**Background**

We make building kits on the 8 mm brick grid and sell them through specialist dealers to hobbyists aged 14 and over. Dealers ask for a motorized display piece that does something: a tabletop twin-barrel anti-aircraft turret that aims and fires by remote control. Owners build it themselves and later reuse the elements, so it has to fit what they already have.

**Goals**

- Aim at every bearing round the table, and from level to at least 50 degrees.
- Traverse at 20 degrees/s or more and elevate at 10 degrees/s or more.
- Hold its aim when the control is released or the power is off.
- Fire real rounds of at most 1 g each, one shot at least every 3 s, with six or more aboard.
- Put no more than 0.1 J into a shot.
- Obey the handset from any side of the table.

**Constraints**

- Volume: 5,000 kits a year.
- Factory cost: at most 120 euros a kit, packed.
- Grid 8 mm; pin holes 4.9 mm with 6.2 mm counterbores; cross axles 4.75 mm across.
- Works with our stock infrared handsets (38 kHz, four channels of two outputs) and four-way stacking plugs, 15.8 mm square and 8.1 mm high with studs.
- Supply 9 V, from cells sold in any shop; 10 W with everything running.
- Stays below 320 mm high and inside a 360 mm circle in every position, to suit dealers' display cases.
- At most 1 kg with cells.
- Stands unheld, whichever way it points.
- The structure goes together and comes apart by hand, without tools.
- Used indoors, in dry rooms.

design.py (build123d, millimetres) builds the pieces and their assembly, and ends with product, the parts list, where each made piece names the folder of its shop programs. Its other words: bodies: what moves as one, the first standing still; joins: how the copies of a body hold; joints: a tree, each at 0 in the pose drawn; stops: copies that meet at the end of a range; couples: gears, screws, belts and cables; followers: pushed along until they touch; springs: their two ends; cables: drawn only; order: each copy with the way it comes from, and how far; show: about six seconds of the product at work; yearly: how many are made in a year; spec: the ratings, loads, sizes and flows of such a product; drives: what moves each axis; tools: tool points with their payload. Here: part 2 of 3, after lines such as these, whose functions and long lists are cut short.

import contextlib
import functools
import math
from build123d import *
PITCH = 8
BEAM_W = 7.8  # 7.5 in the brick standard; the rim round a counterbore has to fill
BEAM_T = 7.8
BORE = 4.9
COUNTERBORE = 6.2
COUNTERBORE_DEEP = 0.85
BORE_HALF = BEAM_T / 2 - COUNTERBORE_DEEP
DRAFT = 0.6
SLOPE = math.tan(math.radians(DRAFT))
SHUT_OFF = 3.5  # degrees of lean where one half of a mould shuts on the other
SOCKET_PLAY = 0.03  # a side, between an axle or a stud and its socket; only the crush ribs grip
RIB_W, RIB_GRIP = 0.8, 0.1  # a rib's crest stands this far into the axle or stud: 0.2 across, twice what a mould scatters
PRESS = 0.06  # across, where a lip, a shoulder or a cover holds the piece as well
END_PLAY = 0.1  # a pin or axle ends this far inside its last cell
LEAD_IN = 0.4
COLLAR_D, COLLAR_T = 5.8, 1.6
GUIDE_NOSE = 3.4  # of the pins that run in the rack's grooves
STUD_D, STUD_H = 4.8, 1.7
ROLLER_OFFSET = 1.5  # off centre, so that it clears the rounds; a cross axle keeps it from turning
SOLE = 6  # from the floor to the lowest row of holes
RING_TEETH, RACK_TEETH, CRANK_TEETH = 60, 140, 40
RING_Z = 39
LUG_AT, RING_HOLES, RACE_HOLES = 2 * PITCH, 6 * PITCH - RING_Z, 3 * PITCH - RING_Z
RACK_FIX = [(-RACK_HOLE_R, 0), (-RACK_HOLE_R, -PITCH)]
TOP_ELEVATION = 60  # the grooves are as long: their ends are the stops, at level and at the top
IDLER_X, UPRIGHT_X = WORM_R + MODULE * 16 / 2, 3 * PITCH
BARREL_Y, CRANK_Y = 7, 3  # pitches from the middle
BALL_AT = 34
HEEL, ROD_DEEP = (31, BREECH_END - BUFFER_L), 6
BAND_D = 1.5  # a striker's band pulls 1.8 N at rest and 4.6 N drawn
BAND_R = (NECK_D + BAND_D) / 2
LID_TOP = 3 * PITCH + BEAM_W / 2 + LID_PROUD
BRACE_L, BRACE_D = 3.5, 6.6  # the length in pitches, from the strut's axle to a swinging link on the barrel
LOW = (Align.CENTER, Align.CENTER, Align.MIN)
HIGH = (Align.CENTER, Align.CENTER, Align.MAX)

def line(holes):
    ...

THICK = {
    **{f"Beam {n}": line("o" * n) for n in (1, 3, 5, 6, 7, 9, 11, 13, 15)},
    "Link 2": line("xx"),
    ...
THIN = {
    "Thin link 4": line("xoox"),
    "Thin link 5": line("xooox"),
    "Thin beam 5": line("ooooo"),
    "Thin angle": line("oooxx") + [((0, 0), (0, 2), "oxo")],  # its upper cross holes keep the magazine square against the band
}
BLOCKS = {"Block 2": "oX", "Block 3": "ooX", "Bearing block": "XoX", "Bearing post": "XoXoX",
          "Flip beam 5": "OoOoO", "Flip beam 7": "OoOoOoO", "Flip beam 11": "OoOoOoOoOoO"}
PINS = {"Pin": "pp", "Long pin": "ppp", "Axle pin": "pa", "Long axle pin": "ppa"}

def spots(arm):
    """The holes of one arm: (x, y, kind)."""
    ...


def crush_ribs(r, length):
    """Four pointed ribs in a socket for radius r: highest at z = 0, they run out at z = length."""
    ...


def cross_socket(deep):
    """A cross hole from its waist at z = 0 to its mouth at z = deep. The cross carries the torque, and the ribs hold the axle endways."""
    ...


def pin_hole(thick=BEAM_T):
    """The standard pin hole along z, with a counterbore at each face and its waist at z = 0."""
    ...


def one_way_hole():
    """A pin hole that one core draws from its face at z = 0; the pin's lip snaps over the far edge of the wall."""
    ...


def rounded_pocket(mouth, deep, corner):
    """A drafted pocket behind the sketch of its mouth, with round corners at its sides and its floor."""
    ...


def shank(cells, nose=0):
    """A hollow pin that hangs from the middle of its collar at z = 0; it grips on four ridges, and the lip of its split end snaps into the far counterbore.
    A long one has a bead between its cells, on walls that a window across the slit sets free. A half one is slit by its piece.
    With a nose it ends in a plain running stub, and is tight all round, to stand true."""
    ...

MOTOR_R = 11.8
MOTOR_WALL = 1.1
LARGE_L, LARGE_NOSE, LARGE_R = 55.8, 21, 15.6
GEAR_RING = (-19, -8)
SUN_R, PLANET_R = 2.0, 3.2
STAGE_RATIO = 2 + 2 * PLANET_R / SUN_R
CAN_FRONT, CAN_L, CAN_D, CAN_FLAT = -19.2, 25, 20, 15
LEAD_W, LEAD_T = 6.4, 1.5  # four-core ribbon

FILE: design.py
def make_large_shell():
    tail = 6.5 * PITCH
    with BuildPart() as part:
        with BuildSketch(Plane.XY.offset(-LARGE_NOSE)):
            Circle(LARGE_R)
            Rectangle(2 * LARGE_R + 2, 2 * MOTOR_R + 0.1, mode=Mode.INTERSECT)
        extrude(amount=LARGE_NOSE - 6 * PITCH + 1)
        with BuildSketch(Plane.XZ):
            with Locations((0, -tail)):
                SlotCenterToCenter(2 * PITCH, BEAM_W)
            with Locations((0, PITCH / 2 - tail)):
                Rectangle(2 * PITCH, PITCH)
        extrude(amount=MOTOR_R + 0.05, both=True)
        with BuildSketch(Plane.XY.offset(-LARGE_NOSE)):
            Circle(LARGE_R - 1.5)
            Rectangle(2 * LARGE_R, 2 * (MOTOR_R - MOTOR_WALL), mode=Mode.INTERSECT)
        extrude(amount=LARGE_NOSE - 6 * PITCH + 2.2, mode=Mode.SUBTRACT)
        with Locations(*[Location((x * PITCH, y * PITCH, -tail), (90, 0, 0)) for x in (1, -1) for y in (1, -1)]):
            add(pin_hole(), mode=Mode.SUBTRACT)
        with Locations((0, 0, -LARGE_L)):
            Box(LEAD_W + 0.6, 8, 24, mode=Mode.SUBTRACT)
        with BuildSketch(Plane.XZ.offset(-MOTOR_R - 0.05)):  # the seam of the tail, and the type plate's panel
            with Locations((0, 2 - 6 * PITCH)):
                Rectangle(2 * LARGE_R, 0.6)
            with Locations((0, -36)):
                Rectangle(11, 11)
        extrude(amount=0.3, mode=Mode.SUBTRACT)
        with Locations(*[(x * 14, y, -LARGE_NOSE - 3) for x in (1, -1) for y in (5.5, -5.5)]):
            Box(3, 3, 2, mode=Mode.SUBTRACT)
    return part.part


def make_motor_can():
    """The brushed motor's can with its magnets and end cap."""
    with BuildPart() as part:
        with BuildSketch(Plane.XY.offset(CAN_FRONT)):
            Circle(CAN_D / 2)
            Rectangle(CAN_D + 2, CAN_FLAT, mode=Mode.INTERSECT)
        extrude(amount=-CAN_L)
        with Locations((0, 0, CAN_FRONT - 2)):
            Cylinder(6.6, CAN_L - 4, align=HIGH, mode=Mode.SUBTRACT)
        Hole(1.05)
    return part.part


def make_motor_rotor():
    """Shaft, three-pole armature, commutator and sun pinion."""
    with BuildPart() as part:
        with Locations((0, 0, CAN_FRONT - CAN_L)):
            Cylinder(1, CAN_L + 1, align=LOW)
        with Locations((0, 0, CAN_FRONT + 0.2)):
            Cylinder(SUN_R, 3.6, align=LOW)
        with BuildSketch(Plane.XY.offset(CAN_FRONT - 2.2)):
            Circle(6.3)
            with PolarLocations(5.5, 3):
                Rectangle(4, 1.6, mode=Mode.SUBTRACT)
        extrude(amount=-15)
        with Locations((0, 0, CAN_FRONT - 17.2)):
            Cylinder(2.2, 5.6, align=HIGH)
    return part.part


def make_motor_ring():
    with BuildPart() as part:
        with Locations((0, 0, CAN_FRONT)):
            Cylinder(MOTOR_R - MOTOR_WALL, GEAR_RING[1] - CAN_FRONT, align=LOW)
        Hole(SUN_R + 2 * PLANET_R + 0.2)
    return part.part


def planet_stage(top):
    """A carrier disc with three planets under it, at their pitch circles"""
    with BuildPart(mode=Mode.PRIVATE) as stage:
        with Locations((0, 0, top)):
            Cylinder(SUN_R + 2 * PLANET_R - 0.4, 1.6, align=HIGH)
            with PolarLocations(SUN_R + PLANET_R + 0.1, 3):
                Cylinder(PLANET_R, 5.2, align=HIGH)
    return stage.part


def make_motor_carrier():
    with BuildPart() as part:
        add(planet_stage(-13.6))
        with Locations((0, 0, -13.6)):
            Cylinder(SUN_R, 3.6, align=LOW)
    return part.part


def make_motor_output():
    """The second carrier, with the socket for a standard cross axle."""
    with BuildPart() as part:
        add(planet_stage(GEAR_RING[1] - 0.2))
        with Locations((0, 0, -END_PLAY)):
            Cylinder(3.45, PITCH + 0.2, align=HIGH)
        with Locations((0, 0, -PITCH)):
            add(cross_socket(PITCH), mode=Mode.SUBTRACT)
    return part.part


# The standard four-way plug on its 2 x 2 studs, and the contact ridge between them
PLUG_W, PLUG_H = 15.8, 6.4
RIDGE_W, RIDGE_L, RIDGE_H = 2.8, 12, 1.5
WALL = 1.3
SHANK_W, SHANK_L = 2.0, 10.4  # the outlet's shank under its ridge
RELIEF_W, RELIEF_T, RELIEF_OUT = LEAD_W + 2.4, LEAD_T + 2, 2.4
CLIP_GAP, CLIP_FLARE = LEAD_T - 2 * RIB_GRIP, 3  # a clip's slot pinches the lead at its waist, and widens by so many degrees to both ends
CLIP_Y, CLIP_Z = WALL + (LEAD_W - BEAM_W) / 2, PITCH / 2 + WALL + CLIP_GAP / 2  # the lead's middle in its clip


def stud_socket():
    """Takes a standard stud from z = 0, on four crush ribs."""
    deep = STUD_H + 0.3
    with BuildPart(mode=Mode.PRIVATE) as socket:
        Box(STUD_D + 2 * SOCKET_PLAY, STUD_D + 2 * SOCKET_PLAY, deep, align=LOW)
        with Locations(Location((0, 0, deep), (180, 0, 0))):
            add(crush_ribs(STUD_D / 2, 2 * deep), mode=Mode.SUBTRACT)
    return socket.part


def make_plug():
    """Its lead leaves at +y."""
    with BuildPart() as part:
        Box(PLUG_W, PLUG_W, PLUG_H, align=LOW)
        with Locations((0, 0, PLUG_H)):
            Box(RIDGE_W, RIDGE_L, RIDGE_H, align=LOW)
            with GridLocations(PITCH, PITCH, 2, 2):
                Cylinder(STUD_D / 2, STUD_H, align=LOW)
        Box(RIDGE_W + 0.1, RIDGE_L + 0.1, RIDGE_H + 0.02, align=LOW, mode=Mode.SUBTRACT)
        with GridLocations(PITCH, PITCH, 2, 2):
            add(stud_socket(), mode=Mode.SUBTRACT)
        with Locations((0, 0, PLUG_H / 2)):
            with GridLocations(PLUG_W, PITCH, 2, 2):
                Box(1.2, 3.2, 1.4, mode=Mode.SUBTRACT)
        with Locations((0, PLUG_W / 2, PLUG_H / 2)):
            Box(LEAD_W + 0.4, 4, LEAD_T + 0.3, mode=Mode.SUBTRACT)
    return part.part


def make_outlet():
    """The ridge sits on the cover and takes the push of a plug."""
    with BuildPart() as part:
        Box(RIDGE_W, RIDGE_L, RIDGE_H, align=LOW)
        Box(SHANK_W, SHANK_L, WALL, align=HIGH)
    return part.part


def make_lead_relief():
    """Moulded on a receiver's lead, which runs along x: a head outside the wall at x = 0, and a barb inside."""
    inside = WALL + 0.25
    with BuildPart() as part:
        with BuildSketch(Plane.YZ):
            Rectangle(RELIEF_W + 1.6, RELIEF_T + 1.6)
        extrude(amount=-RELIEF_OUT, taper=15)
        with BuildSketch(Plane.YZ):
            Rectangle(RELIEF_W, RELIEF_T)
        extrude(amount=inside)
        with BuildSketch(Plane.YZ.offset(inside)):
            Rectangle(RELIEF_W + 1.2, RELIEF_T + 1.2)
        extrude(amount=1.1, taper=35)
        Box(2 * PITCH, LEAD_W, LEAD_T + 0.1, mode=Mode.SUBTRACT)
    return part.part


def make_lead_clip():
    """A pin along z whose head grips a ribbon lead that runs along x. The lead goes in on edge from +y;
    the flat back lies against the next beam, so that the clip can't turn"""
    with BuildPart() as part:
        with BuildSketch(Plane.YZ):
            with Locations((0, CLIP_Z)):
                Rectangle(BEAM_W, CLIP_GAP + 2 * WALL)
            fillet(vertices().group_by(Axis.X)[0], WALL)
        extrude(amount=BEAM_T / 2, taper=DRAFT)
        with BuildSketch(Plane.YZ):
            with Locations((CLIP_Y + LEAD_W / 2, CLIP_Z)):
                SlotOverall(2 * LEAD_W, CLIP_GAP)
            with Locations((BEAM_W / 2, CLIP_Z)):
                RegularPolygon(CLIP_GAP / 2 + LEAD_IN, 4)
        extrude(amount=BEAM_T / 2, taper=-CLIP_FLARE, mode=Mode.SUBTRACT)
        mirror(about=Plane.YZ)
        with Locations((0, 0, PITCH / 2)):
            add(shank(1))
            Cylinder(COLLAR_D / 2, COLLAR_T / 2, align=LOW)
    return part.part


# Slide switches: the lever points to +z from the board at z = 0, and runs along x
SWITCH_L, SWITCH_W, SWITCH_H, LEVER_W, LEVER_TOP = 12, 4, 2.6, 1.6, 5.2
SWITCH_THROW, CHANNEL_STEP = 2.4, 2  # from one position to the next: three of the power switch, four of a selector
TRAVEL = {"Switch": 2 * SWITCH_THROW, "Selector": 3 * CHANNEL_STEP}
KNOB_PLAY = 0.6  # in its slot: the switch's own stops end the travel


def switch_body(kind):
    with BuildPart() as part:
        Box(SWITCH_L, SWITCH_W, SWITCH_H, align=LOW)
        with Locations((0, 0, 0.6)):
            Box(LEVER_W + TRAVEL[kind], LEVER_W + 0.1, SWITCH_H, align=LOW, mode=Mode.SUBTRACT)
    return part.part


def make_switch_body(): return switch_body("Switch")
def make_selector_body(): return switch_body("Selector")


def make_switch_lever():
    with BuildPart() as part:
        with Locations((0, 0, 0.62)):
            Box(LEVER_W, LEVER_W, LEVER_TOP - 0.62, align=LOW)
    return part.part


# Receiver: origin in the middle of its underside, front to +x
RX = 15.9
RX_BASE, RX_STEP, RX_TOP = 9.8, 11.2, 32
RX_SEAM = [(-RX - 1, 6.9), (2, 6.9), (6, RX_BASE), (-RX - 1, RX_BASE)]  # the cover's skirt on each side
RX_HOLE_Z, RX_X, RX_Z = 6, 7.5 * PITCH, 10
PLUG_X, PLUG_Z = RX_X - PITCH, RX_Z + RX_STEP + PLUG_H / 2
DOME_R, DOME_Z = 6.5, 31.5
RX_SCREWS = [(-3.4, 11.8), (-3.4, -11.8)]
RX_SEAT = 2.0
PILOT_D, SCREW_CLEAR, SCREW_HEAD, BOSS_D = 1.75, 2.4, 4.6, 4.6
BOARD_T = 1.0
RX_BOARD_X, RX_BOARD_W, RX_BOARD_Z = 5, 28.4, (1.4, 30.4)
RX_TAB, DETECTOR_Z = (8.4, 34.2), 32.4  # the tab's width and top
TONGUE_Z = 14  # the centre of the window's round lower end
KNOB_Z, KNOB_L, KNOB_W = 18.5, 8, 4.4
RX_LEAD_Z = 26
WINDOW_BACK, WINDOW_FLANGE = WALL + 0.3, RX - WALL - 0.3
SELECTOR = (RX - WALL - 0.5 - RX_BOARD_X - BOARD_T, KNOB_L, RX + 1.2 - RX_BOARD_X - BOARD_T, 17, 7)
RX_OUT_PADS, RX_OUT_Z = (-5.4, -3, 3, 5.4), 5  # all wires end below the cover's rim, where an iron reaches them
RX_IN_PADS = [(11.8, 3), (11.8, 5.4)]


def skirts(inside=WALL):
    """The strips of the side walls that belong to the cover."""
    with BuildPart(mode=Mode.PRIVATE) as strips:
        with BuildSketch(Plane.XZ.offset(RX - inside)):
            Polygon(*RX_SEAM, align=None)
        extrude(amount=2 * WALL)
        mirror(about=Plane.XZ)
    return strips.part


def tongue_notch():
    """In the base's front, for the window's round end."""
    with BuildPart(mode=Mode.PRIVATE) as notch:
        with Locations((RX, 0, TONGUE_Z)):
            Cylinder(DOME_R + 0.05, 2 * (RX - WINDOW_FLANGE + 0.2), rotation=(0, 90, 0))
    return notch.part


def make_receiver_base():
    pad = RX - BEAM_T + COUNTERBORE_DEEP
    with BuildPart() as part:
        with BuildSketch(Plane.XY.offset(RX_BASE)):
            RectangleRounded(2 * RX, 2 * RX, 0.6)
        extrude(amount=-RX_BASE, taper=DRAFT)
        with BuildSketch(Plane.XY.offset(RX_BASE)):
            Rectangle(2 * (RX - WALL), 2 * (RX - WALL))
            with GridLocations(2 * RX, 2 * PITCH, 2, 2):
                Rectangle(2 * (RX - pad), BEAM_W, mode=Mode.SUBTRACT)
            with Locations(*[(RX_BOARD_X + BOARD_T / 2 + x, y * RX) for x in (1.2, -1.2) for y in (1, -1)]):
                Rectangle(1.1, 5.2, mode=Mode.SUBTRACT)  # guides for the board
        extrude(amount=WALL - RX_BASE, taper=DRAFT, mode=Mode.SUBTRACT)
        with Locations(*RX_SCREWS):
            Cylinder(SCREW_HEAD / 2 + 1.1, RX_SEAT + WALL, align=LOW)
            Cylinder(SCREW_HEAD / 2, RX_SEAT, align=LOW, mode=Mode.SUBTRACT)
            Hole(SCREW_CLEAR / 2)
        add(skirts(WALL + 0.1), mode=Mode.SUBTRACT)
        add(tongue_notch(), mode=Mode.SUBTRACT)
        with Locations(*[Location((x * RX, y * PITCH, RX_HOLE_Z), (0, -90 * x, 0)) for x in (1, -1) for y in (1, -1)]):
            add(one_way_hole(), mode=Mode.SUBTRACT)
    return part.part


def receiver_room():
    with BuildPart(mode=Mode.PRIVATE) as room:
        with BuildSketch(Plane.XY.offset(RX_BASE)):
            Rectangle(2 * (RX - WALL), 2 * (RX - WALL))
        extrude(amount=RX_STEP - WALL - RX_BASE, taper=DRAFT)
        with BuildSketch(Plane.XY.offset(RX_BASE)):
            with Locations((RX / 2, 0)):
                Rectangle(RX - 2 * WALL, 2 * (RX - WALL))
        extrude(amount=RX_TOP - WALL - RX_BASE, taper=DRAFT)
    return room.part


def make_receiver_cover():
    with BuildPart() as part:
        with BuildSketch(Plane.XY.offset(RX_BASE)):
            RectangleRounded(2 * RX, 2 * RX, 0.6)
        extrude(amount=-RX_BASE)
        add(skirts(), mode=Mode.INTERSECT)
        with BuildSketch(Plane.XY.offset(RX_BASE)):
            RectangleRounded(2 * RX, 2 * RX, 0.6)
        extrude(amount=RX_STEP - RX_BASE, taper=DRAFT)
        with BuildSketch(Plane.XY.offset(RX_BASE)):
            with Locations((RX / 2, 0)):
                RectangleRounded(RX, 2 * RX, 0.6)
        extrude(amount=RX_TOP - RX_BASE, taper=DRAFT)
        add(receiver_room(), mode=Mode.SUBTRACT)
        with BuildSketch(Plane.XY.offset(RX_TOP)):  # the slot for the window
            with Locations((RX + WALL + 0.2, 0)):
                Rectangle(2 * RX, 2 * DOME_R + 0.6)
        extrude(amount=RX_BASE - RX_TOP, taper=DRAFT, mode=Mode.SUBTRACT)
        with BuildPart():  # the arch behind the dome
            with BuildSketch(Plane.XY.offset(RX_TOP)):
                with Locations((0.87, 0)):
                    Rectangle(WALL - 0.1, 2 * DOME_R + 1)
            extrude(amount=DOME_R, taper=DRAFT)
            with BuildSketch(Plane.YZ):
                add(vault(DOME_R, 0))
            extrude(amount=RX, mode=Mode.INTERSECT)
        with Locations((0, 0, RX_LEAD_Z)):
            Box(4 * WALL, RELIEF_W, RELIEF_T, mode=Mode.SUBTRACT)
        with Locations((-PITCH, PITCH, RX_STEP), (-PITCH, -PITCH, RX_STEP)):
            Box(SHANK_L - PRESS, SHANK_W - PRESS, 2 * WALL + 0.2, mode=Mode.SUBTRACT)
            with GridLocations(PITCH, PITCH, 2, 2):
                Cylinder(STUD_D / 2, STUD_H, align=LOW)
        with Locations((PITCH, 0, RX_TOP)):
            with GridLocations(PITCH, 3 * PITCH, 2, 2):
                Cylinder(STUD_D / 2, STUD_H, align=LOW)
        with BuildSketch(Plane.XY.offset(RX_STEP - WALL)):
            with Locations(*RX_SCREWS):
                Circle(BOSS_D / 2)
        extrude(amount=RX_SEAT + 2 * WALL - RX_STEP, taper=DRAFT)
        with Locations(*[(x, y, RX_SEAT + WALL) for x, y in RX_SCREWS]):
            Cone(PILOT_D / 2 + 0.04, PILOT_D / 2 - 0.04, 6.2, align=LOW, mode=Mode.SUBTRACT)
    return part.part


def vault(r, foot):
    """The dome's section across x: a half circle on straight sides."""
    with BuildSketch(mode=Mode.PRIVATE) as section:
        with BuildLine():
            Polyline((r, DOME_Z), (r, foot), (-r, foot), (-r, DOME_Z))
            ThreePointArc((-r, DOME_Z), (0, DOME_Z + r), (r, DOME_Z))
        make_face()
    return section.sketch


def make_receiver_window():
    """Tinted: the dome over the detector, and the front with the selector's slot. Open below; its flanges lie behind the cover's front."""
    front, back, foot = RX - 0.2, WINDOW_BACK, RX_BASE + 0.05
    flange, under = WINDOW_FLANGE, RX_TOP - WALL
    with BuildPart() as part:
        with BuildSketch(Plane.YZ.offset(back)):
            add(vault(DOME_R, foot - 0.1))
        extrude(amount=front - back, taper=DRAFT)
        with BuildSketch(Plane.YZ.offset(back)):
            add(vault(DOME_R - WALL, 0))
        extrude(amount=flange - back, taper=DRAFT, mode=Mode.SUBTRACT)
        with BuildSketch(Plane.YZ.offset(flange)):
            Rectangle(2 * RX, 2 * under)
        extrude(amount=-flange, taper=-SHUT_OFF, mode=Mode.SUBTRACT)  # the dome's lower edges, in the cover's slot
        with BuildSketch(Plane.YZ.offset(flange)):
            with Locations(*[(y * DOME_R, (foot + under) / 2) for y in (1, -1)]):
                Rectangle(4, under - foot - 0.1)
        extrude(amount=-WALL)
        with BuildSketch(Plane.YZ.offset(flange)):
            with Locations((0, TONGUE_Z)):
                Circle(DOME_R - 0.2)
        extrude(amount=front - flange, taper=DRAFT)
        with BuildSketch(Plane.YZ):
            with Locations((0, KNOB_Z)):
                SlotOverall(KNOB_L + TRAVEL["Selector"] + KNOB_PLAY, KNOB_W + KNOB_PLAY, rotation=90)
        extrude(amount=RX, mode=Mode.SUBTRACT)
    return part.part


def slider(plate, knob_l, knob_top, plate_l, plate_w):
    """Over a slide switch at the origin: a socket for its lever, a plate that keeps it behind the slot, a ribbed knob."""
    with BuildPart() as part:
        with BuildSketch(Plane.XY.offset(plate)):
            RectangleRounded(plate_l, plate_w, 1)
        extrude(amount=-1.2)
        with BuildSketch(Plane.XY.offset(plate)):
            SlotOverall(knob_l, KNOB_W)
        extrude(amount=knob_top - plate, taper=DRAFT)
        with Locations((0, 0, knob_top)):
            with GridLocations(2.4, 1, 2, 1):
                Box(1.1, KNOB_W, 1.2, mode=Mode.SUBTRACT)
        with BuildSketch(Plane.XY.offset(plate - 1.2)):
            Rectangle(LEVER_W + 2.4, LEVER_W + 2.4)
        extrude(amount=SWITCH_H + 1.5 - plate, taper=DRAFT)
        with BuildSketch(Plane.XY.offset(SWITCH_H + 0.3)):
            Rectangle(LEVER_W - PRESS, LEVER_W - PRESS)
        extrude(amount=LEVER_TOP - SWITCH_H - 0.2, mode=Mode.SUBTRACT)
    return part.part


def make_selector(): return slider(*SELECTOR)


def make_tile():
    with BuildPart() as part:
        Box(PLUG_W, BEAM_T, 3.2, align=LOW)
        chamfer(part.edges().group_by(Axis.Z)[-1], 0.3)
        with GridLocations(PITCH, 1, 2, 1):
            add(stud_socket(), mode=Mode.SUBTRACT)
    return part.part


def make_receiver_board():
    """Upright in the receiver: its y is the receiver's height. The tab carries the detector up into the dome, where it looks upward and all round."""
    z0, z1 = RX_BOARD_Z
    with BuildPart() as part:
        with BuildSketch():
            with Locations((0, (z0 + z1) / 2)):
                Rectangle(RX_BOARD_W, z1 - z0)
            with Locations((0, z1)):
                Rectangle(RX_TAB[0], 2 * (RX_TAB[1] - z1))
            fillet(vertices(), 0.8)
        extrude(amount=BOARD_T)
    return part.part


# Battery box: origin in its middle, length along x, controls to +y
BOX_W, BOX_H, BOX_R = 56, 32.4, 6
TRAY_X, CAP_X, RAIL_X = 28.9, 35.9, 43.9
WELL_X, WELL_Y, TRAY_BACK = 27.9, (-25.2, 19.2), 20.4
FLOOR_T, LID_Z = 1.0, 15.05  # the bay takes the largest AA cell of IEC 60086, 14.5 across
WELL_CORNER, CAP_CORNER = 0.6, 0.7  # inside, half the wall
CELL_D, CELL_L, CELL_PITCH = 14.3, 50.3, 14.6  # AA
CELL_Y = [sum(WELL_Y) / 2 + k * CELL_PITCH for k in (-1, 0, 1)]
CELL_Z = (FLOOR_T + CELL_D) / 2
GAP_Y = [(a + b) / 2 for a, b in zip(CELL_Y, CELL_Y[1:])]
CONTACT_T, CONTACT_H, BUTTON_H, EYELET_D = 0.4, 7.4, 0.6, 2.4
CONTACT_X = WELL_X - 0.15  # 54.7 between the plates: the longest cell leaves its spring 3.6, the shortest 4.9
NUB_X = CONTACT_X - CONTACT_T - BUTTON_H
LEDGE_X, LEDGE_Z = WELL_X - 1.1, CELL_Z - CONTACT_H / 2 - 0.05  # under the plates: 8 of plastic part the two layers' contacts
PIN_ROOM = (2 * PITCH + COUNTERBORE, 6)  # in the tray's ends, for the tips of the pins in the end caps
TABS = [(1, GAP_Y[1]), (-1, GAP_Y[0])]  # the lid's latches: end, y
TAB_W, TAB_FOOT, CATCH_Z, TAB_BARB = 5, 6.3, 8.5, 0.7
NAIL_NOTCH = (12, 1.5)  # under each lid's free edge: the upper one's front, the lower one's rear
BOX_SCREWS = [-24.2, 24.2]
BOX_SEAT, PILOT_X = CAP_X - RX_SEAT, 20  # the long screws' heads, and the floors of their holes
OUTLET_X, SLIDER_X, LAMP_X = 16, -7.5, 5
BOX_KNOB_L = 10
POWER_SLIDER = (BOX_W / 2 - WALL - 0.2 - TRAY_BACK - BOARD_T, BOX_KNOB_L, BOX_W / 2 + 2 - TRAY_BACK - BOARD_T, 18, 8)
BOX_BOARD, BOX_PEGS = (38, 24), [(-16, 9), (16, -9)]
WIRE_HOLE = 2.6
CELL_PAD, BOX_OUT_PADS = (15.5, 8.5), (4.5, 1.5, -1.5, -4.5)  # the outlet's four legs pass straight through the board


def box_outline(inset=0.0):
    """The box's section across x, drafted from its middle plane."""
    w, h, lean = BOX_W / 2 - inset, BOX_H / 2 - inset, BOX_H / 2 * SLOPE
    with BuildSketch(mode=Mode.PRIVATE) as section:
        Polygon((w, 0), (w - lean, h), (lean - w, h), (-w, 0), (lean - w, -h), (w - lean, -h), align=None)
        fillet([v for v in vertices() if abs(v.Y) > 1], BOX_R - inset)
    return section.sketch


def nail_notch(start, end, side):
    """From y = start to end, in the box's top (side 1) or bottom."""
    with BuildPart(mode=Mode.PRIVATE) as notch:
        with BuildSketch((Plane.XY if side > 0 else Plane.XY.rotated((0, 180, 0))).offset(BOX_H / 2)):
            with Locations((0, (start + end) / 2)):
                Rectangle(NAIL_NOTCH[0], end - start)
        extrude(amount=LID_Z - NAIL_NOTCH[1] - BOX_H / 2, taper=DRAFT)
    return notch.part


def cell_well():
    """The tray's upper well: down to the contacts' ledges, and between these to the floor."""
    y0, y1 = WELL_Y
    with BuildPart(mode=Mode.PRIVATE) as well:
        with BuildSketch(Plane.XY.offset(BOX_H / 2)):
            with Locations((0, (y0 + y1) / 2)):
                Rectangle(2 * WELL_X, y1 - y0)
        extrude(amount=LEDGE_Z - BOX_H / 2, taper=DRAFT)
        fillet(well.edges().group_by(Axis.Z)[1], WELL_CORNER)
        with BuildSketch(Plane.XY.offset(BOX_H / 2), mode=Mode.PRIVATE) as mouth:
            with Locations((0, (y0 + y1) / 2)):
                Rectangle(2 * LEDGE_X, y1 - y0)
        add(rounded_pocket(mouth.sketch, (BOX_H - FLOOR_T) / 2, WELL_CORNER))
    return well.part

def make_cell_tray():
    """Three cells above the floor and three below; the lower side is the upper turned about y."""
    (y0, y1), well = WELL_Y, cell_well()
    ends = [Location((end * TRAY_X, 0, 0), (0, -90 * end, 0)) for end in (1, -1)]
    with BuildPart() as part:
        with BuildSketch(Plane.YZ):
            add(box_outline())
        extrude(amount=TRAY_X, both=True)
        with BuildSketch(Plane.YZ):
            Polygon((TRAY_BACK, 0), (TRAY_BACK - 0.2, -BOX_H / 2), (BOX_W, -BOX_H / 2), (BOX_W, BOX_H / 2), (TRAY_BACK - 0.2, BOX_H / 2), align=None)
        extrude(amount=TRAY_X, both=True, mode=Mode.SUBTRACT)
        for side in (Plane.XY, Plane.XY.rotated((0, 180, 0))):
            with Locations(side.location):
                add(well, mode=Mode.SUBTRACT)
                with Locations((0, (y0 + y1) / 2, LID_Z)):
                    Box(2 * TRAY_X, y1 - y0, 2, align=LOW, mode=Mode.SUBTRACT)
            with BuildSketch(side.offset(BOX_H / 2)):
                with Locations(*[(end * TRAY_X, y) for end, y in TABS]):
                    Rectangle(4, TAB_W + 0.8)
            extrude(amount=TAB_FOOT - 0.5 - BOX_H / 2, taper=DRAFT, mode=Mode.SUBTRACT)
            with BuildSketch(side.offset(BOX_H / 2)):  # notch for the wire to the board
                with Locations((WELL_X - 0.2 - WIRE_HOLE / 2, y1)):
                    Rectangle(WIRE_HOLE, 4)
            extrude(amount=-5, taper=DRAFT, mode=Mode.SUBTRACT)
        add([nail_notch(-BOX_W / 2 - 1, y0 + 1, 1), nail_notch(y1 - 1, BOX_W / 2, -1)], mode=Mode.SUBTRACT)
        with Locations((0, GAP_Y[0], 0)):
            Box(12, WIRE_HOLE, 2 * FLOOR_T, mode=Mode.SUBTRACT)
        with Locations(*[end * Pos(0, BOX_SCREWS[0]) for end in ends]):
            Cylinder(BOSS_D / 2, TRAY_X - PILOT_X + 1.2, align=LOW)
            Cone(PILOT_D / 2 + 0.04, PILOT_D / 2 - 0.05, TRAY_X - PILOT_X, align=LOW, mode=Mode.SUBTRACT)
        with Locations(*[end * Pos(way * CELL_Z, y) for end in ends for way in (1, -1) for y in CELL_Y]):
            Cylinder((EYELET_D - PRESS) / 2, TRAY_X - LEDGE_X, align=LOW, mode=Mode.SUBTRACT)
        with BuildSketch(*[Plane(end) for end in ends]):
            SlotOverall(*PIN_ROOM, rotation=90)
        extrude(amount=TRAY_X - 3.5 * PITCH, mode=Mode.SUBTRACT)
    return part.part


def make_cell_lid():
    """Its two latches catch on ramps of 45 degrees: a fingernail lifts it with about 20 N."""
    y0, y1 = WELL_Y
    edge = TRAY_X - 0.1
    with BuildPart() as part:
        with BuildSketch(Plane.XY.offset(LID_Z)):
            with Locations((0, (y0 + y1) / 2)):
                Rectangle(2 * edge, y1 - y0 - 0.3)
        extrude(amount=BOX_H / 2 - LID_Z)
        for end, y in TABS:
            with BuildSketch(Plane.XY.offset(LID_Z)):
                with Locations((end * (edge - 0.55), y)):
                    Rectangle(1.1, TAB_W)
            extrude(amount=TAB_FOOT - LID_Z, taper=DRAFT)
            with BuildSketch(Plane.XZ.offset(-y)):
                crest = CATCH_Z + TRAY_X - edge - TAB_BARB - 0.03
                barb = [(-0.5, TAB_FOOT), (-0.1, TAB_FOOT), (TAB_BARB, crest - 0.3), (TAB_BARB, crest), (-0.5, crest + TAB_BARB + 0.5)]
                Polygon(*[(end * (edge + x), z) for x, z in barb][::end], align=None)
            extrude(amount=TAB_W / 2 - 0.2, both=True)
        with Locations(*[(end * 19, (y0 + y1) / 2, BOX_H / 2) for end in (1, -1)]):  # grip grooves
            with GridLocations(1, 3.2, 1, 10):
                Box(11, 1.4, 0.5, mode=Mode.SUBTRACT)
    return part.part


def make_end_cap():
    """The box's +x end: three pin holes in its face, and two rails with five holes each."""
    inner = CAP_X - BEAM_T + COUNTERBORE_DEEP
    with BuildPart() as part:
        with BuildSketch(Plane.YZ.offset(TRAY_X)):
            add(box_outline())
        extrude(amount=CAP_X - TRAY_X, taper=DRAFT)
        with BuildSketch(Plane.YZ.offset(TRAY_X)):
            RectangleRounded(BOX_W - 2 * WALL - 0.2, BOX_H - 2 * WALL, BOX_R - WALL)
        extrude(amount=CAP_X - WALL - TRAY_X, taper=DRAFT, mode=Mode.SUBTRACT)
        fillet(part.faces().filter_by(Axis.X).sort_by(Axis.X)[1].edges(), CAP_CORNER)
        with BuildSketch(Plane.YZ.offset(CAP_X - WALL)):
            SlotCenterToCenter(2 * PITCH, BEAM_W)
        extrude(amount=inner - CAP_X + WALL, taper=DRAFT)
        with BuildSketch(Plane.YZ.offset(CAP_X - WALL)):
            with Locations(*[(sum(GAP_Y) / 2, z * (CATCH_Z + 0.6)) for z in (1, -1)]):
                Rectangle(CELL_PITCH + 4, 1.2)  # ledges for the lids' latches
            with Locations(*[(y, 0) for y in BOX_SCREWS]):
                Circle(SCREW_HEAD / 2 + 1)
        extrude(amount=TRAY_X - CAP_X + WALL, taper=DRAFT)
        with BuildSketch(Plane.YZ.offset(CAP_X)):
            with Locations(*[(0, z * (PITCH + COUNTERBORE_DEEP / 2)) for z in (1, -1)]):
                Rectangle(4 * PITCH, BEAM_T - COUNTERBORE_DEEP)
            with GridLocations(4 * PITCH, 2 * PITCH, 2, 2):
                Circle(BEAM_T / 2)
        extrude(amount=RAIL_X - CAP_X, taper=DRAFT)
        with BuildSketch(Plane.YZ.offset(CAP_X - WALL)):  # the rails' roots are cored
            with GridLocations(1, 14.2, 1, 2):
                Rectangle(2 * PITCH + 4, 2.2)
        extrude(amount=WALL + 0.4, taper=DRAFT, mode=Mode.SUBTRACT)
        with Locations(*[Location((4 * PITCH, k * PITCH, 0), (0, 90, 0)) for k in (-1, 0, 1)]):
            add(pin_hole(), mode=Mode.SUBTRACT)
        with Locations(*[Location((5 * PITCH, y * PITCH, z * PITCH), (0, 90, 0)) for y in (2, -2) for z in (1, -1)]):
            with Locations((0, 0, -BORE_HALF)):
                Cone(BORE / 2, BORE / 2 + 0.12, BEAM_T, align=LOW, mode=Mode.SUBTRACT)
                Cone(COUNTERBORE / 2 + 0.06, COUNTERBORE / 2, 3, align=HIGH, mode=Mode.SUBTRACT)
            with Locations((0, 0, BORE_HALF)):
                Cone(COUNTERBORE / 2 - 0.02, COUNTERBORE / 2, 1, align=LOW, mode=Mode.SUBTRACT)
        with Locations(*[Location((5 * PITCH, k * PITCH, z * (PITCH + BEAM_T / 2)), (90 + 90 * z, 0, 0)) for k in (-1, 0, 1) for z in (1, -1)]):
            add(one_way_hole(), mode=Mode.SUBTRACT)
        with Locations(*[Location((CAP_X, y, 0), (0, -90, 0)) for y in BOX_SCREWS]):
            Cone(SCREW_HEAD / 2 + 0.05, SCREW_HEAD / 2, RX_SEAT, align=LOW, mode=Mode.SUBTRACT)
            Cone(SCREW_CLEAR / 2 + 0.1, SCREW_CLEAR / 2, PITCH, align=LOW, mode=Mode.SUBTRACT)
    return part.part


def make_control_cover():
    """Closes the box's +y side: the slot for the slider, the lamp's hole and the outlet."""
    inside = BOX_W / 2 - WALL
    with BuildPart() as part:
        with BuildSketch(Plane.YZ):
            add(box_outline())
        extrude(amount=TRAY_X, both=True)
        with BuildSketch(Plane.YZ):
            add(box_outline(WALL))
        extrude(amount=TRAY_X - WALL - 0.1, both=True, mode=Mode.SUBTRACT)
        split(bisect_by=Plane.XZ.offset(-TRAY_BACK), keep=Keep.BOTTOM)
        for end in (1, -1):  # the end walls' draft, and the screw bosses
            with BuildSketch(Plane.XY):
                Polygon(*[(end * x, y) for x, y in ((TRAY_X - WALL - 0.1, inside), (TRAY_X - WALL - 0.1, TRAY_BACK), (TRAY_X - WALL, TRAY_BACK))][::end], align=None)
            extrude(amount=BOX_H / 2 - BOX_R, both=True, mode=Mode.SUBTRACT)
        with BuildSketch(Plane.XZ.offset(-inside)):
            with GridLocations(TRAY_X + PILOT_X - 1.2, 1, 2, 1):
                Rectangle(TRAY_X - PILOT_X + 0.8, BOSS_D)
        extrude(amount=inside - BOX_SCREWS[1] + BOSS_D / 2, taper=DRAFT)
        with BuildPart():  # behind the way to the lower lid's nail notch
            with BuildSketch(Plane.XZ.offset(-inside - 0.1)):
                with Locations((0, NAIL_NOTCH[1] + WALL - LID_Z - BOX_R / 2)):
                    Rectangle(NAIL_NOTCH[0] + 2 * WALL, BOX_R)
            extrude(amount=inside + 0.1 - TRAY_BACK, taper=DRAFT)
            with BuildSketch(Plane.YZ):
                add(box_outline(0.01))
            extrude(amount=TRAY_X, both=True, mode=Mode.INTERSECT)
        with BuildSketch(Plane.XZ.offset(-TRAY_BACK)):
            with Locations((0, NAIL_NOTCH[1] - LID_Z - BOX_R / 2)):
                Rectangle(NAIL_NOTCH[0], BOX_R)
        extrude(amount=TRAY_BACK - BOX_W / 2, taper=-DRAFT, mode=Mode.SUBTRACT)
        with Locations(*[Location((end * TRAY_X, BOX_SCREWS[1], 0), (0, -90 * end, 0)) for end in (1, -1)]):
            Cone(PILOT_D / 2 + 0.04, PILOT_D / 2 - 0.05, TRAY_X - PILOT_X, align=LOW, mode=Mode.SUBTRACT)
        with BuildSketch(Plane.XZ.offset(-inside)):
            with Locations(*BOX_PEGS):
                Circle(1.6)
        extrude(amount=inside - TRAY_BACK - BOARD_T - 0.02, taper=DRAFT)
        with Locations(*[Location((x, TRAY_BACK + 0.1, z), (-90, 0, 0)) for x, z in BOX_PEGS]):
            Cylinder(1.05, BOARD_T, align=LOW)
        with Locations(Location((0, BOX_W / 2 - 0.1, 0), (-90, 0, 0))):
            with Locations((OUTLET_X, 0)):
                Box(SHANK_W - PRESS, SHANK_L - PRESS, 2 * WALL + 1, mode=Mode.SUBTRACT)
                with GridLocations(PITCH, PITCH, 2, 2):
                    Cylinder(STUD_D / 2, STUD_H + 0.1, align=LOW)
            with Locations((LAMP_X, 0)):
                Cylinder(1, 2 * WALL + 1, mode=Mode.SUBTRACT)
        with BuildSketch(Plane.XZ.offset(-inside + 0.5)):
            with Locations((SLIDER_X, 0)):
                SlotOverall(BOX_KNOB_L + TRAVEL["Switch"] + KNOB_PLAY, KNOB_W + KNOB_PLAY)
        extrude(amount=-3, mode=Mode.SUBTRACT)
    return part.part


def make_power_slider(): return slider(*POWER_SLIDER)


def make_switch_board():
    with BuildPart() as part:
        with BuildSketch():
            RectangleRounded(*BOX_BOARD, 1)
            with Locations(*[(x, -z) for x, z in BOX_PEGS]):
                Circle(1.1, mode=Mode.SUBTRACT)
        extrude(amount=BOARD_T)
    return part.part


def contact(*poles):
    """A bought cell contact against the tray's +x wall, about the cells' axes: a plate, and for each pole a button (+) or a coil spring (-),
    with an eyelet in the wall behind it."""
    face = CONTACT_X - CONTACT_T
    with BuildPart() as part:
        with Locations((CONTACT_X - CONTACT_T / 2, 0)):
            Box(CONTACT_T, (len(poles) - 1) * CELL_PITCH + CONTACT_H, CONTACT_H)
        for k, pole in enumerate(poles):
            with Locations(Location((face, (k - (len(poles) - 1) / 2) * CELL_PITCH, 0), (0, -90, 0))):
                Cone(*((2.2, 1.6, BUTTON_H + 0.02) if pole == "+" else (3.2, 1.8, face + NUB_X - CELL_L + 0.02)), align=LOW)
                Cylinder(EYELET_D / 2, TRAY_X - face - 0.05, align=HIGH)
    return part.part


def make_single_contact(): return contact("-")
def make_button_contact(): return contact("+")
def make_double_contact(): return contact("+", "-")


def make_cell():
    with BuildPart() as part:
        Cylinder(CELL_D / 2, CELL_L - 1.2, align=LOW)
        chamfer(part.edges().filter_by(GeomType.CIRCLE), 0.45)
        Cylinder(2.55, CELL_L, align=LOW)
    return part.part


def screw(length):
    with BuildPart() as part:
        with BuildSketch(Plane.XZ):
            Polygon((0, -length), (0.2, -length), (1.1, 1.75 - length), (1.1, 0), (2.1, 0), (2.1, 1.05), (1.4, 1.8), (0, 1.8), align=None)
        revolve(axis=Axis.Z)
        with Locations((0, 0, 1.8)):
            with PolarLocations(0, 2, angular_range=180):
                Box(2.2, 0.5, 2, mode=Mode.SUBTRACT)
    return part.part


def make_short_screw(): return screw(6.5)
def make_long_screw(): return screw(13)


def make_magazine_band():
    """About the magazine's rear ball pins, which lie along y: two strands over the top, a bight round each pin's neck."""
    top = LID_TOP - PITCH + BAND_D / 2
    neck, r = PITCH + COLLAR_T / 2 + BAND_D / 2 + 0.1, BAND_R + 0.05
    lean = math.radians(32)
    up, across = Vector(math.sin(lean), 0, math.cos(lean)), Vector(math.cos(lean), 0, -math.sin(lean))
    with BuildPart() as part:
        with BuildLine() as path:
            for way in (1, -1):
                foot = across * r * way
                head = foot + up * ((top - foot.Z) / up.Z)
                FilletPolyline(*[p + Vector(0, y * neck) for p, y in ((foot, 1), (head, 1), (head, -1), (foot, -1))], radius=1.6)
            for y in (neck, -neck):
                ThreePointArc(*[p * r + Vector(0, y) for p in (across, -up, -across)])
        with BuildSketch(Plane(path.wire() @ 0, z_dir=path.wire() % 0)):
            Circle(BAND_D / 2)
        sweep(path=path.wire())
    return part.part


HEADING = -50
ELEVATION = 42
PIVOT = (-PITCH, 0, 16 * PITCH)  # from the foot of the turntable's axis
TRUNNION = (9, 0, -4)  # the pivot in the cradle, from the rear holes of its top deck
BASE = Pos(0, 0, SOLE - PITCH)
COLUMN = BASE * Rot(0, 0, HEADING) * Pos(*PIVOT)
CRADLE = COLUMN * Rot(0, -ELEVATION, 0) * Pos(Vector(TRUNNION) * -PITCH)
BOX_AT = (0, 8, 4)
X, Y, Z = Vector(1, 0, 0), Vector(0, 1, 0), Vector(0, 0, 1)
SIDES = {1: "left", -1: "right"}


def meshed(turn, teeth, mate, toward):
    """How a gear with mate teeth stands, if it lies in the direction toward from a gear that stands at turn."""
    return toward + 180 + 180 / mate - (turn - toward) * teeth / mate


UPRIGHT_TURN = meshed(HEADING, RING_TEETH, 8, 45)
IDLER_TURN = meshed(UPRIGHT_TURN, 8, 16, 180)
TRAVERSE_WORM_TURN = 16 * (IDLER_TURN - 180)
PINION_TURN = 270 + ELEVATION * RACK_TEETH / 12
WHEEL_TURN = meshed(PINION_TURN, 12, 20, 90)
ELEVATION_WORM_TURN = 180 - 20 * WHEEL_TURN
LAYSHAFT_TURN = meshed(0, 12, 20, 270)
FIRING_MOTOR_TURN = meshed(LAYSHAFT_TURN, 16, 16, 270)
CRANK_PITCH = 360 / CRANK_TEETH
CRANK_TURN = {1: CRANK_PITCH, -1: 180 - CRANK_PITCH / 2}  # both pegs stand clear of the strikers, half a turn apart: the guns fire in turn


def sockets(element):
    """The holes of an element that a pin or an axle can hold in: (x, y, z, kind)."""
    if element in THICK or element in THIN:
        foot = {(4 * PITCH, PITCH, 0, "o")} if element == "Motor bracket" else set()
        return {(x, y, 0, kind) for arm in {**THICK, **THIN}[element] for x, y, kind in spots(arm)} | foot
    if element in BLOCKS:
        return {(x, 0, 0, kind.lower()) for x, _, kind in spots(line(BLOCKS[element])[0])}
    if element.startswith("Turntable"):
        height = RING_HOLES if element.endswith("ring") else RACE_HOLES
        return {(k * PITCH, way * LUG_AT, height, "o") for k in (-1, 0, 1) for way in (1, -1)}
    if element.endswith("nose"):
        return {(a * PITCH, b * PITCH, -PITCH / 2, "o") for a, b in ((1, 0), (-1, 0), (0, 1), (0, -1))}
    if element.endswith("output"):
        return {(0, 0, -PITCH / 2, "x")}
    if element.endswith("striker"):
        return {(BALL_AT, 0, 0, "x"), (HEEL[1] - ROD_DEEP / 2, 0, -PITCH, "x")}
    if element.endswith("plate"):
        return {(s * UPRIGHT_X, y * PITCH, 0, "x") for s in (1, -1) for y in (1, -1)}
    if any(word in element.lower() for word in ("gear", "worm", "bush", "buffer", "foot")):
        return {(0, 0, 0, "x")}
    return {
        "Elbow": {(k * PITCH, 0, 0, "o") for k in (1, 2)},
        "Brace": {(k * PITCH, 0, 0, "o") for k in (0, BRACE_L)},
        "Connector": {(way * PITCH, 0, 0, "x") for way in (1, -1)},
        "Eye pin": {(0, 0, PITCH, "o")},
        "Roller": {(-ROLLER_OFFSET, 0, 0, "x")},
        "Rack": {(*Vector(at), "x") for at in RACK_FIX},
        "Large shell": {(way * PITCH, -PITCH, -6.5 * PITCH, "o") for way in (1, -1)},
        "Receiver base": {(-1.5 * PITCH, way * PITCH, RX_HOLE_Z, "o") for way in (1, -1)},
        "End cap": {(4 * PITCH, k * PITCH, 0, "o") for k in (-1, 0, 1)} | {(5 * PITCH, k * PITCH, way * PITCH, "o") for k in range(-2, 3) for way in (1, -1)},
    }.get(element, set())


def shank_cells(element):
    """What a pin or an axle is in each of its cells; f is a friction shank without a lip."""
    if element.startswith(("Axle ", "Stop axle ")) and element[-1].isdigit():
        return "a" * int(element.split()[-1])
    return {**PINS, "Guide pin": "fpp", "Ball axle": "a", "Lead clip": "p"}.get(element, "p" if element.endswith(("pin", "Post")) else "")


COLOURS = {"grey": "#b4b7b8", "dark": "#5d6164", "black": "#1c1c1e", "orange": "#f2621f", "white": "#f1efe8",
           "blue": "#2f6bcb", "red": "#d23a22", "tan": "#d9bf8c", "yellow": "#f2d21a", "smoke": "#26222a"}


def element_of(piece):
    """A piece's name is its element's, and then its colour if the element is moulded in colours."""
    element, _, colour = piece.rpartition(" ")
    return element if colour in COLOURS else piece


class Kit:
    """The building instructions: keeps each copy's place and body, the order of the steps, and the joins."""

    def __init__(self):
        self.frame, self.body = BASE, "base"
        self.places, self.body_of, self.steps, self.joins, self.joints = {}, {}, [], [], []
        self.holes, self.shanks = {}, []

    def point(self, at):
        return (self.frame * Pos(Vector(at) * PITCH)).position

    def way(self, direction):
        return (self.frame * Pos(direction)).position - self.frame.position

    def set(self, piece, place, come=None, body=None, travel=40, **how):
        """One copy at a place in the frame, in millimetres; it comes from the direction come."""
        copies = self.places.setdefault(piece, [])
        copies.append(self.frame * place)
        name, element = f"{piece}-{len(copies)}", element_of(piece)
        self.body_of[name] = body or self.body
        if "path" in how:
            how["path"] = [self.way(move) for move in how["path"]]
        elif come and self.steps:
            how |= {"from": self.way(come), "travel": travel}
        self.steps.append({"put": [name], **how})

        def cell(local):
            return (id(self.frame), *(round(v / 2) for v in (place * Pos(local)).position))

        for *at, kind in sockets(element):
            self.holes.setdefault(cell(tuple(at)), []).append((name, kind))
        cells = shank_cells(element)
        for z in range(2 if element == "Half ball pin" else -2, PITCH * len(cells) - 4, 2):
            self.shanks.append((cell((0, 0, z)), name, cells[(z + 3) // PITCH]))
        return name

    def put(self, piece, at, along, holes, come=None, **more):
        """A straight element: its first hole, the way it runs, and the way its holes look."""
        return self.set(piece, Plane(Vector(at) * PITCH, along, holes).location, come or holes, **more)

    def angle(self, piece, corner, long, short, come, **more):
        return self.put(piece, corner, long, long.cross(short), come, **more)

    def pin(self, piece, first, toward, come=None, turn=0, **more):
        """A pin, axle, bush or gear: its first cell, and the way in which the others follow."""
        place = Plane(Vector(first) * PITCH, Y if toward.X else X, toward).location * Rot(0, 0, turn)
        return self.set(piece, place, come or toward, **{"travel": max(40, PITCH * len(shank_cells(element_of(piece))) + 24), **more})

    @contextlib.contextmanager
    def group(self, name, come, travel=80):
        """What is built aside, and then put on as one."""
        outer, self.steps = self.steps, []
        yield
        outer += [{"group": name, "steps": self.steps}, {"put": ["@" + name], **({"from": self.way(come), "travel": travel} if outer else {})}]
        self.steps = outer

    def joint(self, name, at, axis, kind="hinge", on=None, moves=None, **more):
        self.joints.append({"name": name, "type": kind, "on": on or self.body, "moves": moves or name, "at": self.point(at), "axis": self.way(axis), **more})
        return moves or name

    def held(self):
        """A pin's lip or bead snaps into a pin hole, and an axle is tight on the ribs of a cross hole."""
        found = {(pin, holder): "snap" if kind == "p" else "press" for cell, pin, kind in self.shanks for holder, hole in self.holes.get(cell, ())
                 if (kind, hole) in (("p", "o"), ("f", "o"), ("a", "x")) and self.body_of[pin] == self.body_of[holder]}
        return [[*pair, how] for pair, how in found.items()] + self.joins


kit = Kit()
put, angle, pin_in = kit.put, kit.angle, kit.pin
couples, drives, followers, springs, stops = [], [], [], [], []


def couple(follows, drive, ratio, between, **more):
    couples.append({"follows": follows, "drive": drive, "ratio": ratio, "between": between, **more})


def fit_motor(size, axis_name, face, out, top, turn, come):
    """A gear motor with its output along out; gives its fixed and its moving part."""
    place = Plane(Vector(face) * PITCH, top.cross(out), out).location
    turned = Plane(Vector(face) * PITCH, Y if out.X else X, out).location * Rot(0, 0, turn)
    shaft, carrier, rotor = (f"{axis_name} {part}" for part in ("shaft", "carrier", "rotor"))
    for name in (carrier, rotor):
        kit.joint(name, face, out)
    names = [kit.set(f"{size} {part}", at, come, body, travel=60) for part, at, body in (
        ("nose", place, None), ("shell", place, None), ("can", place, None), ("ring", place, None),
        ("output", turned, shaft), ("carrier", turned, carrier), ("rotor", turned, rotor))]
    kit.steps[-7:] = [{**kit.steps[-7], "put": names}]
    couple(carrier, shaft, STAGE_RATIO, [names[5], names[4]], unit=True)
    couple(rotor, carrier, STAGE_RATIO, [names[6], names[5]], unit=True)
    return [names[2], names[6]]


def fit_switch(name, kind, place, board, knob, come, at=0):
    """A slide switch on its board, and the knob on its lever, which stands so far off the middle."""
    ends, lever_place = [way * TRAVEL[kind] / 2 - at for way in (-1, 1)], place * Pos(at, 0)
    body, lever = kit.set(f"{kind} body", place, come), kit.set(f"{kind} lever", lever_place, come, name)
    kit.steps[-2:] = [{**kit.steps[-2], "put": [body, lever]}]
    kit.joins += [[body, board, "solder"], [kit.set(knob, lever_place, come, name), lever, "press"]]
    kit.joint(name, place.position / PITCH, Plane(place).x_dir, "slide", range=ends, holds_by=[lever, body])
    stops.extend({"joint": name, "at": end, "between": [lever, body]} for end in ends)


def build_traverse_gear():
    """The gear cage under the turntable: worm, idler and upright, 60 to 1"""
    idler_x, upright_x = IDLER_X / PITCH, UPRIGHT_X / PITCH
    shaft, idler, upright = kit.joint("traverse shaft", (0, 3, 2), Y), kit.joint("traverse idler", (idler_x, 3, 2), Z), kit.joint("traverse upright", (upright_x, 3, 2), Z)
    put("Lower gear plate grey", (0, 3, 1), X, -Z)
    with kit.group("traverse worm", Z):
        pin_in("Axle 7 grey", (0, -2, 2), Y, turn=TRAVERSE_WORM_TURN, body=shaft)
        worm_copy = pin_in("Short worm grey", (0, 3, 2), Y, turn=TRAVERSE_WORM_TURN, body=shaft)
        put("Bearing block grey", (0, 2, 1), Z, Y, -Y, travel=50)
        put("Bearing block grey", (0, 4, 1), Z, Y)
    pin_in("Axle 9 grey", (-4, 4, 1), X)
    with kit.group("traverse motor", -Y):
        motor = fit_motor("Medium", "traverse", (0, -1.5, 2), Y, Z, TRAVERSE_WORM_TURN, -Y)
        for s in SIDES:
            pin_in("Pin black", (s, -2, 2), Y)
        for x in (1, -1, 0):
            put("Bearing block grey", (x, -1, 1), Z, Y)
        pin_in("Axle 5 grey", (-2, -1, 1), X)
        for s in SIDES:
            put("Thin link 4 grey", (2.25 * s, -1, 1), Y, X * s)
    pin_in("Axle 7 grey", (-3, 2, 1), X)
    wheel = pin_in("Gear 16 grey", (idler_x, 3, 2), Z, X, IDLER_TURN, body=idler)
    pin_in("Axle 3 grey", (idler_x, 3, 3), -Z, Z, -IDLER_TURN, body=idler)  # its gate's end down, in the open: the other runs close under the turntable
    with kit.group("traverse upright", Z):
        pin_in("Axle 5 grey", (upright_x, 3, 1), Z, turn=UPRIGHT_TURN, body=upright)
        lower = pin_in("Gear 8 grey", (upright_x, 3, 2), Z, -Z, UPRIGHT_TURN, body=upright)
    put("Upper gear plate grey", (0, 3, 3), X, Z)
    for y in (2, 4):
        pin_in("Axle 9 grey", (-4, y, 3), X)
    # The plugs of both upper leads go through the turntable while it is loose: they pass neither the rack above it nor the worm's axle below.
    # The leads are laid over the thin links before the side frames go on
    with kit.group("turntable", Z):
        race = put("Turntable race dark", (0, 0, RING_Z / PITCH), Y, Z)
        kit.frame = COLUMN
        ring = put("Turntable ring black", (1, 0, (RING_Z - PIVOT[2]) / PITCH), X, Z, body="column")
        kit.frame = BASE
        kit.joins.append([ring, race, "snap"])
    pin_in("Axle 9 grey", (-4, -1, 3), X)
    couple(idler, upright, -8 / 16, [wheel, lower])
    couple(shaft, idler, 16, [worm_copy, wheel])
    drives.append({"joint": "traverse", "by": motor, "rated": 0.55, "peak": 1.15, "speed": 27})
    return ring


def build_side(s):
    """Side frame and leg."""
    out = X * s
    pin_in("Long pin blue", (4 * s, 0, 3), -out, out)
    pin_in("Pin black", (2 * s, 1, 3), out)
    put("Beam 3 grey", (3 * s, -1, 3), Y, out)
    with kit.group(f"{SIDES[s]} side", out):
        put("Beam 13 grey", (5 * s, -3, 4), Y, out)
        pin_in("Long pin blue", (3 * s, -3, 4), out, -out)
        for y in (2, 3):
            pin_in("Pin blue", (5 * s, y, 4), -out)
        pin_in("Long pin black", (6 * s, 4, 4), -out)
        angle("Angle 3x5 grey", (4 * s, 2, 2), -Y, Z, -out)
        angle("Angle 2x4 grey", (4 * s, 4, 4), -Z, -Y, -out)
        put("Beam 1 grey", (4 * s, -3, 4), -Y, -out)
        put("Beam 3 grey", (3 * s, -5, 4), Y, -out)
        pin_in("Pin blue", (3 * s, -4, 4), out)
        pin_in("Long pin blue", (5 * s, -5, 4), -out, out)
        angle("Angle 3x5 grey", (4 * s, -4, 3), Y, Z, out)
        put("Beam 1 dark", (4 * s, -5, 4), Y, out)
        pin_in("Pin black", (4 * s, -4, 5), out)
        angle("Leg grey", (5 * s, 2, 5), -Y, -Z, out)
        pin_in("Axle 2 red", (4.25 * s, 2, 5), out)
        pin_in("Half bush grey", (4.25 * s, 2, 5), -out)
        pin_in("Axle 4 grey", (2.5 * s, -6, 2), out)
        for k in (1, -1):
            pin_in("Half bush black", ((5 + 0.75 * k) * s, -6, 2), out * k)
        put("Foot dark", (5 * s, -6, 1), X, Z, -Z)
        pin_in("Axle 2 red", (4.5 * s, -6, 1), out)
        pin_in("Half bush grey", (3.75 * s, -6, 2), -out)
        put("Beam 7 grey", (3 * s, -7, 2), Y, -out)
        pin_in("Long axle pin grey", (4 * s, -2, 2), -out)
        put("Block 2 grey", (2 * s, -2, 3), -Z, Y, -out)
        for y in (1, -1):
            pin_in("Long pin blue", (6 * s, y, 2), -out, out)
        put("Beam 3 grey", (5 * s, -1, 2), Y, out)


def build_battery_box():
    here = Pos(Vector(BOX_AT) * PITCH)
    flip, singles = {1: here, -1: here * Rot(0, 180, 0)}, {1: "Button contact", -1: "Single contact"}
    with kit.group("battery box", -X, 100):
        tray = kit.set("Cell tray grey", here)
        for s, side in flip.items():
            for piece, end, y in (("Double contact", -1, GAP_Y[1]), ("Double contact", 1, GAP_Y[0]), (singles[s], 1, CELL_Y[2]), (singles[-s], -1, CELL_Y[0])):
                place = side * Pos(0, y, CELL_Z) * Rot(0, 0, 90 - 90 * end) * Rot(90 - 90 * s * end, 0, 0)
                kit.joins.append([kit.set(piece, place, path=[X * -3 * s * end, Z * 30 * s]), tray, "press"])
        with kit.group("controls", Y):  # the outlet's legs are soldered from the board's back, before it lies on the tray
            board = kit.set("Switch board", here * Pos(0, TRAY_BACK + 0.01) * Rot(-90, 0, 0))
            fit_switch("power switch", "Switch", here * Pos(SLIDER_X, TRAY_BACK + 0.01 + BOARD_T) * Rot(-90, 0, 0), board, "Power slider orange", Y)
            with kit.group("control cover", Y):
                cover = kit.set("Control cover grey", here)
                outlet = here * Pos(OUTLET_X, BOX_W / 2) * Rot(-90, 0, 0)
                kit.joins.append([kit.set("Outlet", outlet, Y), cover, "press"])
        caps = {s: kit.set("End cap grey", side, X * s) for s, side in flip.items()}
        for s, side in flip.items():
            for y in BOX_SCREWS:
                kit.set("Long screw", side * Pos(BOX_SEAT, y) * Rot(0, 90, 0), X * s)
        for k in (0, 1):
            plug = kit.set("Plug", outlet * Pos(0, 0, k * PLUG_H), Y)
            kit.joins.append([plug, cover, "press"])
            cover = plug
        for s in SIDES:
            for y in (7, 9):
                pin_in("Pin black", (5 * s, y, 3), -Z)
            put("Beam 5 grey", (5 * s, 6, 2), Y, -Z)
            for y in (6, 10):
                pin_in("Post dark", (5 * s, y, 2), -Z)
            for y in (7, 8):
                pin_in("Pin grey", (4 * s, y, 4), X * s)
    for s, side in flip.items():
        for k, y in enumerate(CELL_Y):
            kit.set("Cell", side * Pos(0, y, CELL_Z) * Rot(0, 90 * s * (-1) ** k, 0) * Pos(0, 0, NUB_X - CELL_L), Z * s)
        lid = kit.set("Cell lid dark", side, Z * s)
        kit.joins += [[lid, cap, "snap"] for cap in caps.values()]


def receiver_place(s):
    return Pos(RX_X * s, 0, RX_Z) * Rot(0, 0, 90 - 90 * s)


def build_receiver(s, plugs):
    """plugs: the outlets in use; -1 is the front. Their leads leave toward the turntable."""
    here, out = receiver_place(s), X * s
    upright = Plane((RX_BOARD_X, 0, 0), Y, X).location
    with kit.group(f"{SIDES[s]} receiver", out):
        with kit.group(f"{SIDES[s]} receiver board", Z):
            board = kit.set("Receiver board", here * upright)
            fit_switch(f"{SIDES[s]} selector", "Selector", here * upright * Pos(0, KNOB_Z, BOARD_T) * Rot(0, 0, 90), board, "Selector orange", out, -1.5 * CHANNEL_STEP)
            kit.set("Receiver window smoke", here, out)
        with kit.group(f"{SIDES[s]} receiver cover", Z):  # its wires hang out below, and are soldered to the board's lower edge before the base goes on
            cover = kit.set("Receiver cover grey", here)
            for y in (1, -1):
                kit.joins.append([kit.set("Outlet", here * Pos(-PITCH, y * PITCH, RX_STEP) * Rot(0, 0, 90), Z), cover, "press"])
            kit.joins.append([kit.set("Lead relief", here * Pos(0, 0, RX_LEAD_Z), -out), cover, "snap"])
        kit.set("Receiver base dark", here, -Z)
        for x, y in RX_SCREWS:
            kit.set("Short screw", here * Pos(x, y, RX_SEAT) * Rot(180, 0, 0), -Z)
        for y in (1, -1):
            kit.joins.append([kit.set("Tile black", here * Pos(PITCH, 1.5 * y * PITCH, RX_TOP), Z), cover, "press"])
        for y in plugs:
            kit.joins.append([kit.set("Plug", here * Pos(-PITCH, s * y * PITCH, RX_STEP) * Rot(0, 0, 90), Z), cover, "press"])


def build_base():
    ring = build_traverse_gear()
    build_side(1)
    build_battery_box()
    build_side(-1)
    for s in SIDES:
        for y, z in ((6, 3), (6, 5), (5, 4)):
            pin_in("Pin black", (5 * s, y, z), X * s)
        angle("Tee grey", (6 * s, 6, 4), -Y, Z, X * s)
    build_receiver(1, [-1])
    build_receiver(-1, [-1, 1])
    # Half a turn each way from the base's front; no stop or controller ends it, only the user and the twist of the leads
    kit.joint("traverse", (0, 0, RING_Z / PITCH), Z, moves="column", range=[-270 - HEADING, 90 - HEADING])
    return ring


def clip_place(s):
    """In the free hole of a mast's angle, just under the worm. Its mouth looks forward, and the connector shuts it once the lead is in."""
    return Plane(Vector(1, 2 * s, -7) * PITCH, -Z * s, -Y * s).location


def build_masts(pinion, wheel):
    """Two upright beams with the elevation wheel, the pinion and the rack between them."""
    put("Beam 11 grey", (0, 1, 0), -Z, Y)
    pin_in("Long pin blue", (0, -1, -1), Y, -Y)
    angle("Motor bracket dark", (0, 0, 0), -Z, X, -Y)
    pin_in("Axle 3 grey", (0, 1, -4), -Y)
    pin_in("Axle 3 black", (0, 1, -6), -Y, turn=WHEEL_TURN, body=wheel)
    tan = pin_in("Gear 20 tan", (0, 0, -6), -Y, turn=WHEEL_TURN, body=wheel)
    pin_in("Axle 3 grey", (0, 1, -8), -Y, turn=PINION_TURN, body=pinion)
    small = pin_in("Gear 12 black", (0, 0, -8), -Y, turn=PINION_TURN, body=pinion)
    kit.frame = CRADLE
    rack = put("Rack black", TRUNNION, X, -Y, body="cradle")
    kit.frame = COLUMN
    put("Beam 11 grey", (0, -1, 0), -Z, -Y)
    for s in SIDES:
        for z in (-5, -7):
            pin_in("Axle pin blue", (0, s, z), Y * s)
        with kit.group(f"{SIDES[s]} mast angle", Y * s):
            angle("Angle 3x3 grey", (0, 2 * s, -7), Z, X, Y * s)
            kit.set("Lead clip black", clip_place(s), -Y * s)
    couple(pinion, "elevation", RACK_TEETH / 12, [small, rack])
    couple(wheel, pinion, -12 / 20, [tan, small])
    return tan, rack


def build_column(ring):
    """Built in place on the turntable's ring, between the two leads that come up through it."""
    kit.frame, kit.body = COLUMN, "column"
    pinion, wheel = kit.joint("elevation pinion", (0, 0, -8), -Y), kit.joint("elevation wheel", (0, 0, -6), -Y)
    shaft = kit.joint("elevation shaft", (2, 0, -6), Z)
    ends = [-ELEVATION, TOP_ELEVATION - ELEVATION]
    kit.joint("elevation", (0, 0, 0), -Y, moves="cradle", range=ends)
    with kit.group("masts", Z, 100):
        tan, rack = build_masts(pinion, wheel)
    under_eye = [X * 1.5 * PITCH, Z * 70]
    put("Connector grey", (2, 0, -7), Y, Z, path=under_eye)
    for s in SIDES:
        past_box = [Y * s * (PITCH + 1), Z * 100]
        guide = pin_in("Guide pin blue", (0, s, -10), Y * s, path=[Y * s * (2 * PITCH + GUIDE_NOSE - END_PLAY), Z * 100])
        for x in (1, 2):
            pin_in("Pin black", (x, 2 * s, -10), Y * s)
        put("Beam 1 dark", (0, 3 * s, -10), X, Y * s, path=past_box)
        angle("Angle 2x4 grey", (2, 3 * s, -10), Z, -X, Y * s, path=past_box)
        pin_in("Axle 3 white", (2, s, -7), Y * s)
    worm_copy = pin_in("Wide worm grey", (2, 0, -6), Z, turn=ELEVATION_WORM_TURN, body=shaft, path=under_eye)
    pin_in("Bush white", (2, 0, -5), Z, turn=ELEVATION_WORM_TURN, body=shaft, path=under_eye)
    pin_in("Axle 5 grey", (2, 0, -7), Z, turn=ELEVATION_WORM_TURN, body=shaft)
    pin_in("Pin black", (1, 0, -4), Z)
    motor = fit_motor("Medium", "elevation", (2, 0, -3.5), -Z, X, -ELEVATION_WORM_TURN, Z)
    stops.extend({"joint": "elevation", "at": end, "between": [rack, guide]} for end in ends)
    kit.frame = BASE
    couple("traverse upright", "traverse", -RING_TEETH / 8, [pin_in("Gear 8 grey", (UPRIGHT_X / PITCH, 3, 5), Z, turn=UPRIGHT_TURN, body="traverse upright"), ring])
    couple(shaft, wheel, -20, [worm_copy, tan])
    drives.append({"joint": "elevation", "by": motor, "rated": 1.1, "peak": 2.3, "speed": 12})


def build_barrel(s):
    """Four beams round a channel. Cross blocks tie them in a pinwheel at mid length and at the muzzle."""
    out, mid, name = Y * s, BARREL_Y * s, SIDES[s]
    ties = ((21, -1, "black", "grey"), (27, 1, "orange", "orange"))  # middle cell, way to the upright pins, colours

    def wall(k):
        """The top beam (k = 1) or the bottom beam, with the blocks that are pinned to it."""
        z = -2 + k
        put("Beam 15 black", (14, mid, z), X, out)
        for u, way, colour, _ in ties:
            pin_in("Pin black", (u, mid, z), out * k)
            put(f"Block 3 {colour}", (u - way, mid + s * k, z), X * way, out * k)
        for u, way, _, colour in ties:
            pin_in(f"Long axle pin {colour}", (u - way, mid + s * k, z), -out * k)

    def flank(k):
        """The inner beam (k = 1) or the outer beam, likewise."""
        y = mid - s * k
        put("Beam 15 black", (13, y, -2), X, Z)
        for u, way, colour, _ in ties:
            pin_in("Pin black", (u, y, -2), Z * k)
            put(f"Block 3 {colour}", (u + way, y, -2 + k), X * -way, Z * k)
        put("Beam 1 black", (28, y, -2), X, -Z * k)
        for u, way, _, colour in ties:
            pin_in(f"Long axle pin {colour}", (u + way, y, -2 + k), -Z * k)

    wall(-1)
    pin_in("Long pin blue", (14, mid - s, -3), out)
    put("Block 3 black", (13, mid - s, -3), X, -out)
    put("Beam 1 black", (13, mid, -3), X, out)
    pin_in("Long pin blue", (13, mid - s, -3), out)
    put("Block 3 black", (13, mid + s, -3), X, out)
    with kit.group(f"{name} outer flank", out):
        flank(-1)
    with kit.group(f"{name} barrel top", Z):
        wall(1)
        with kit.group(f"{name} inner flank", -out):
            flank(1)
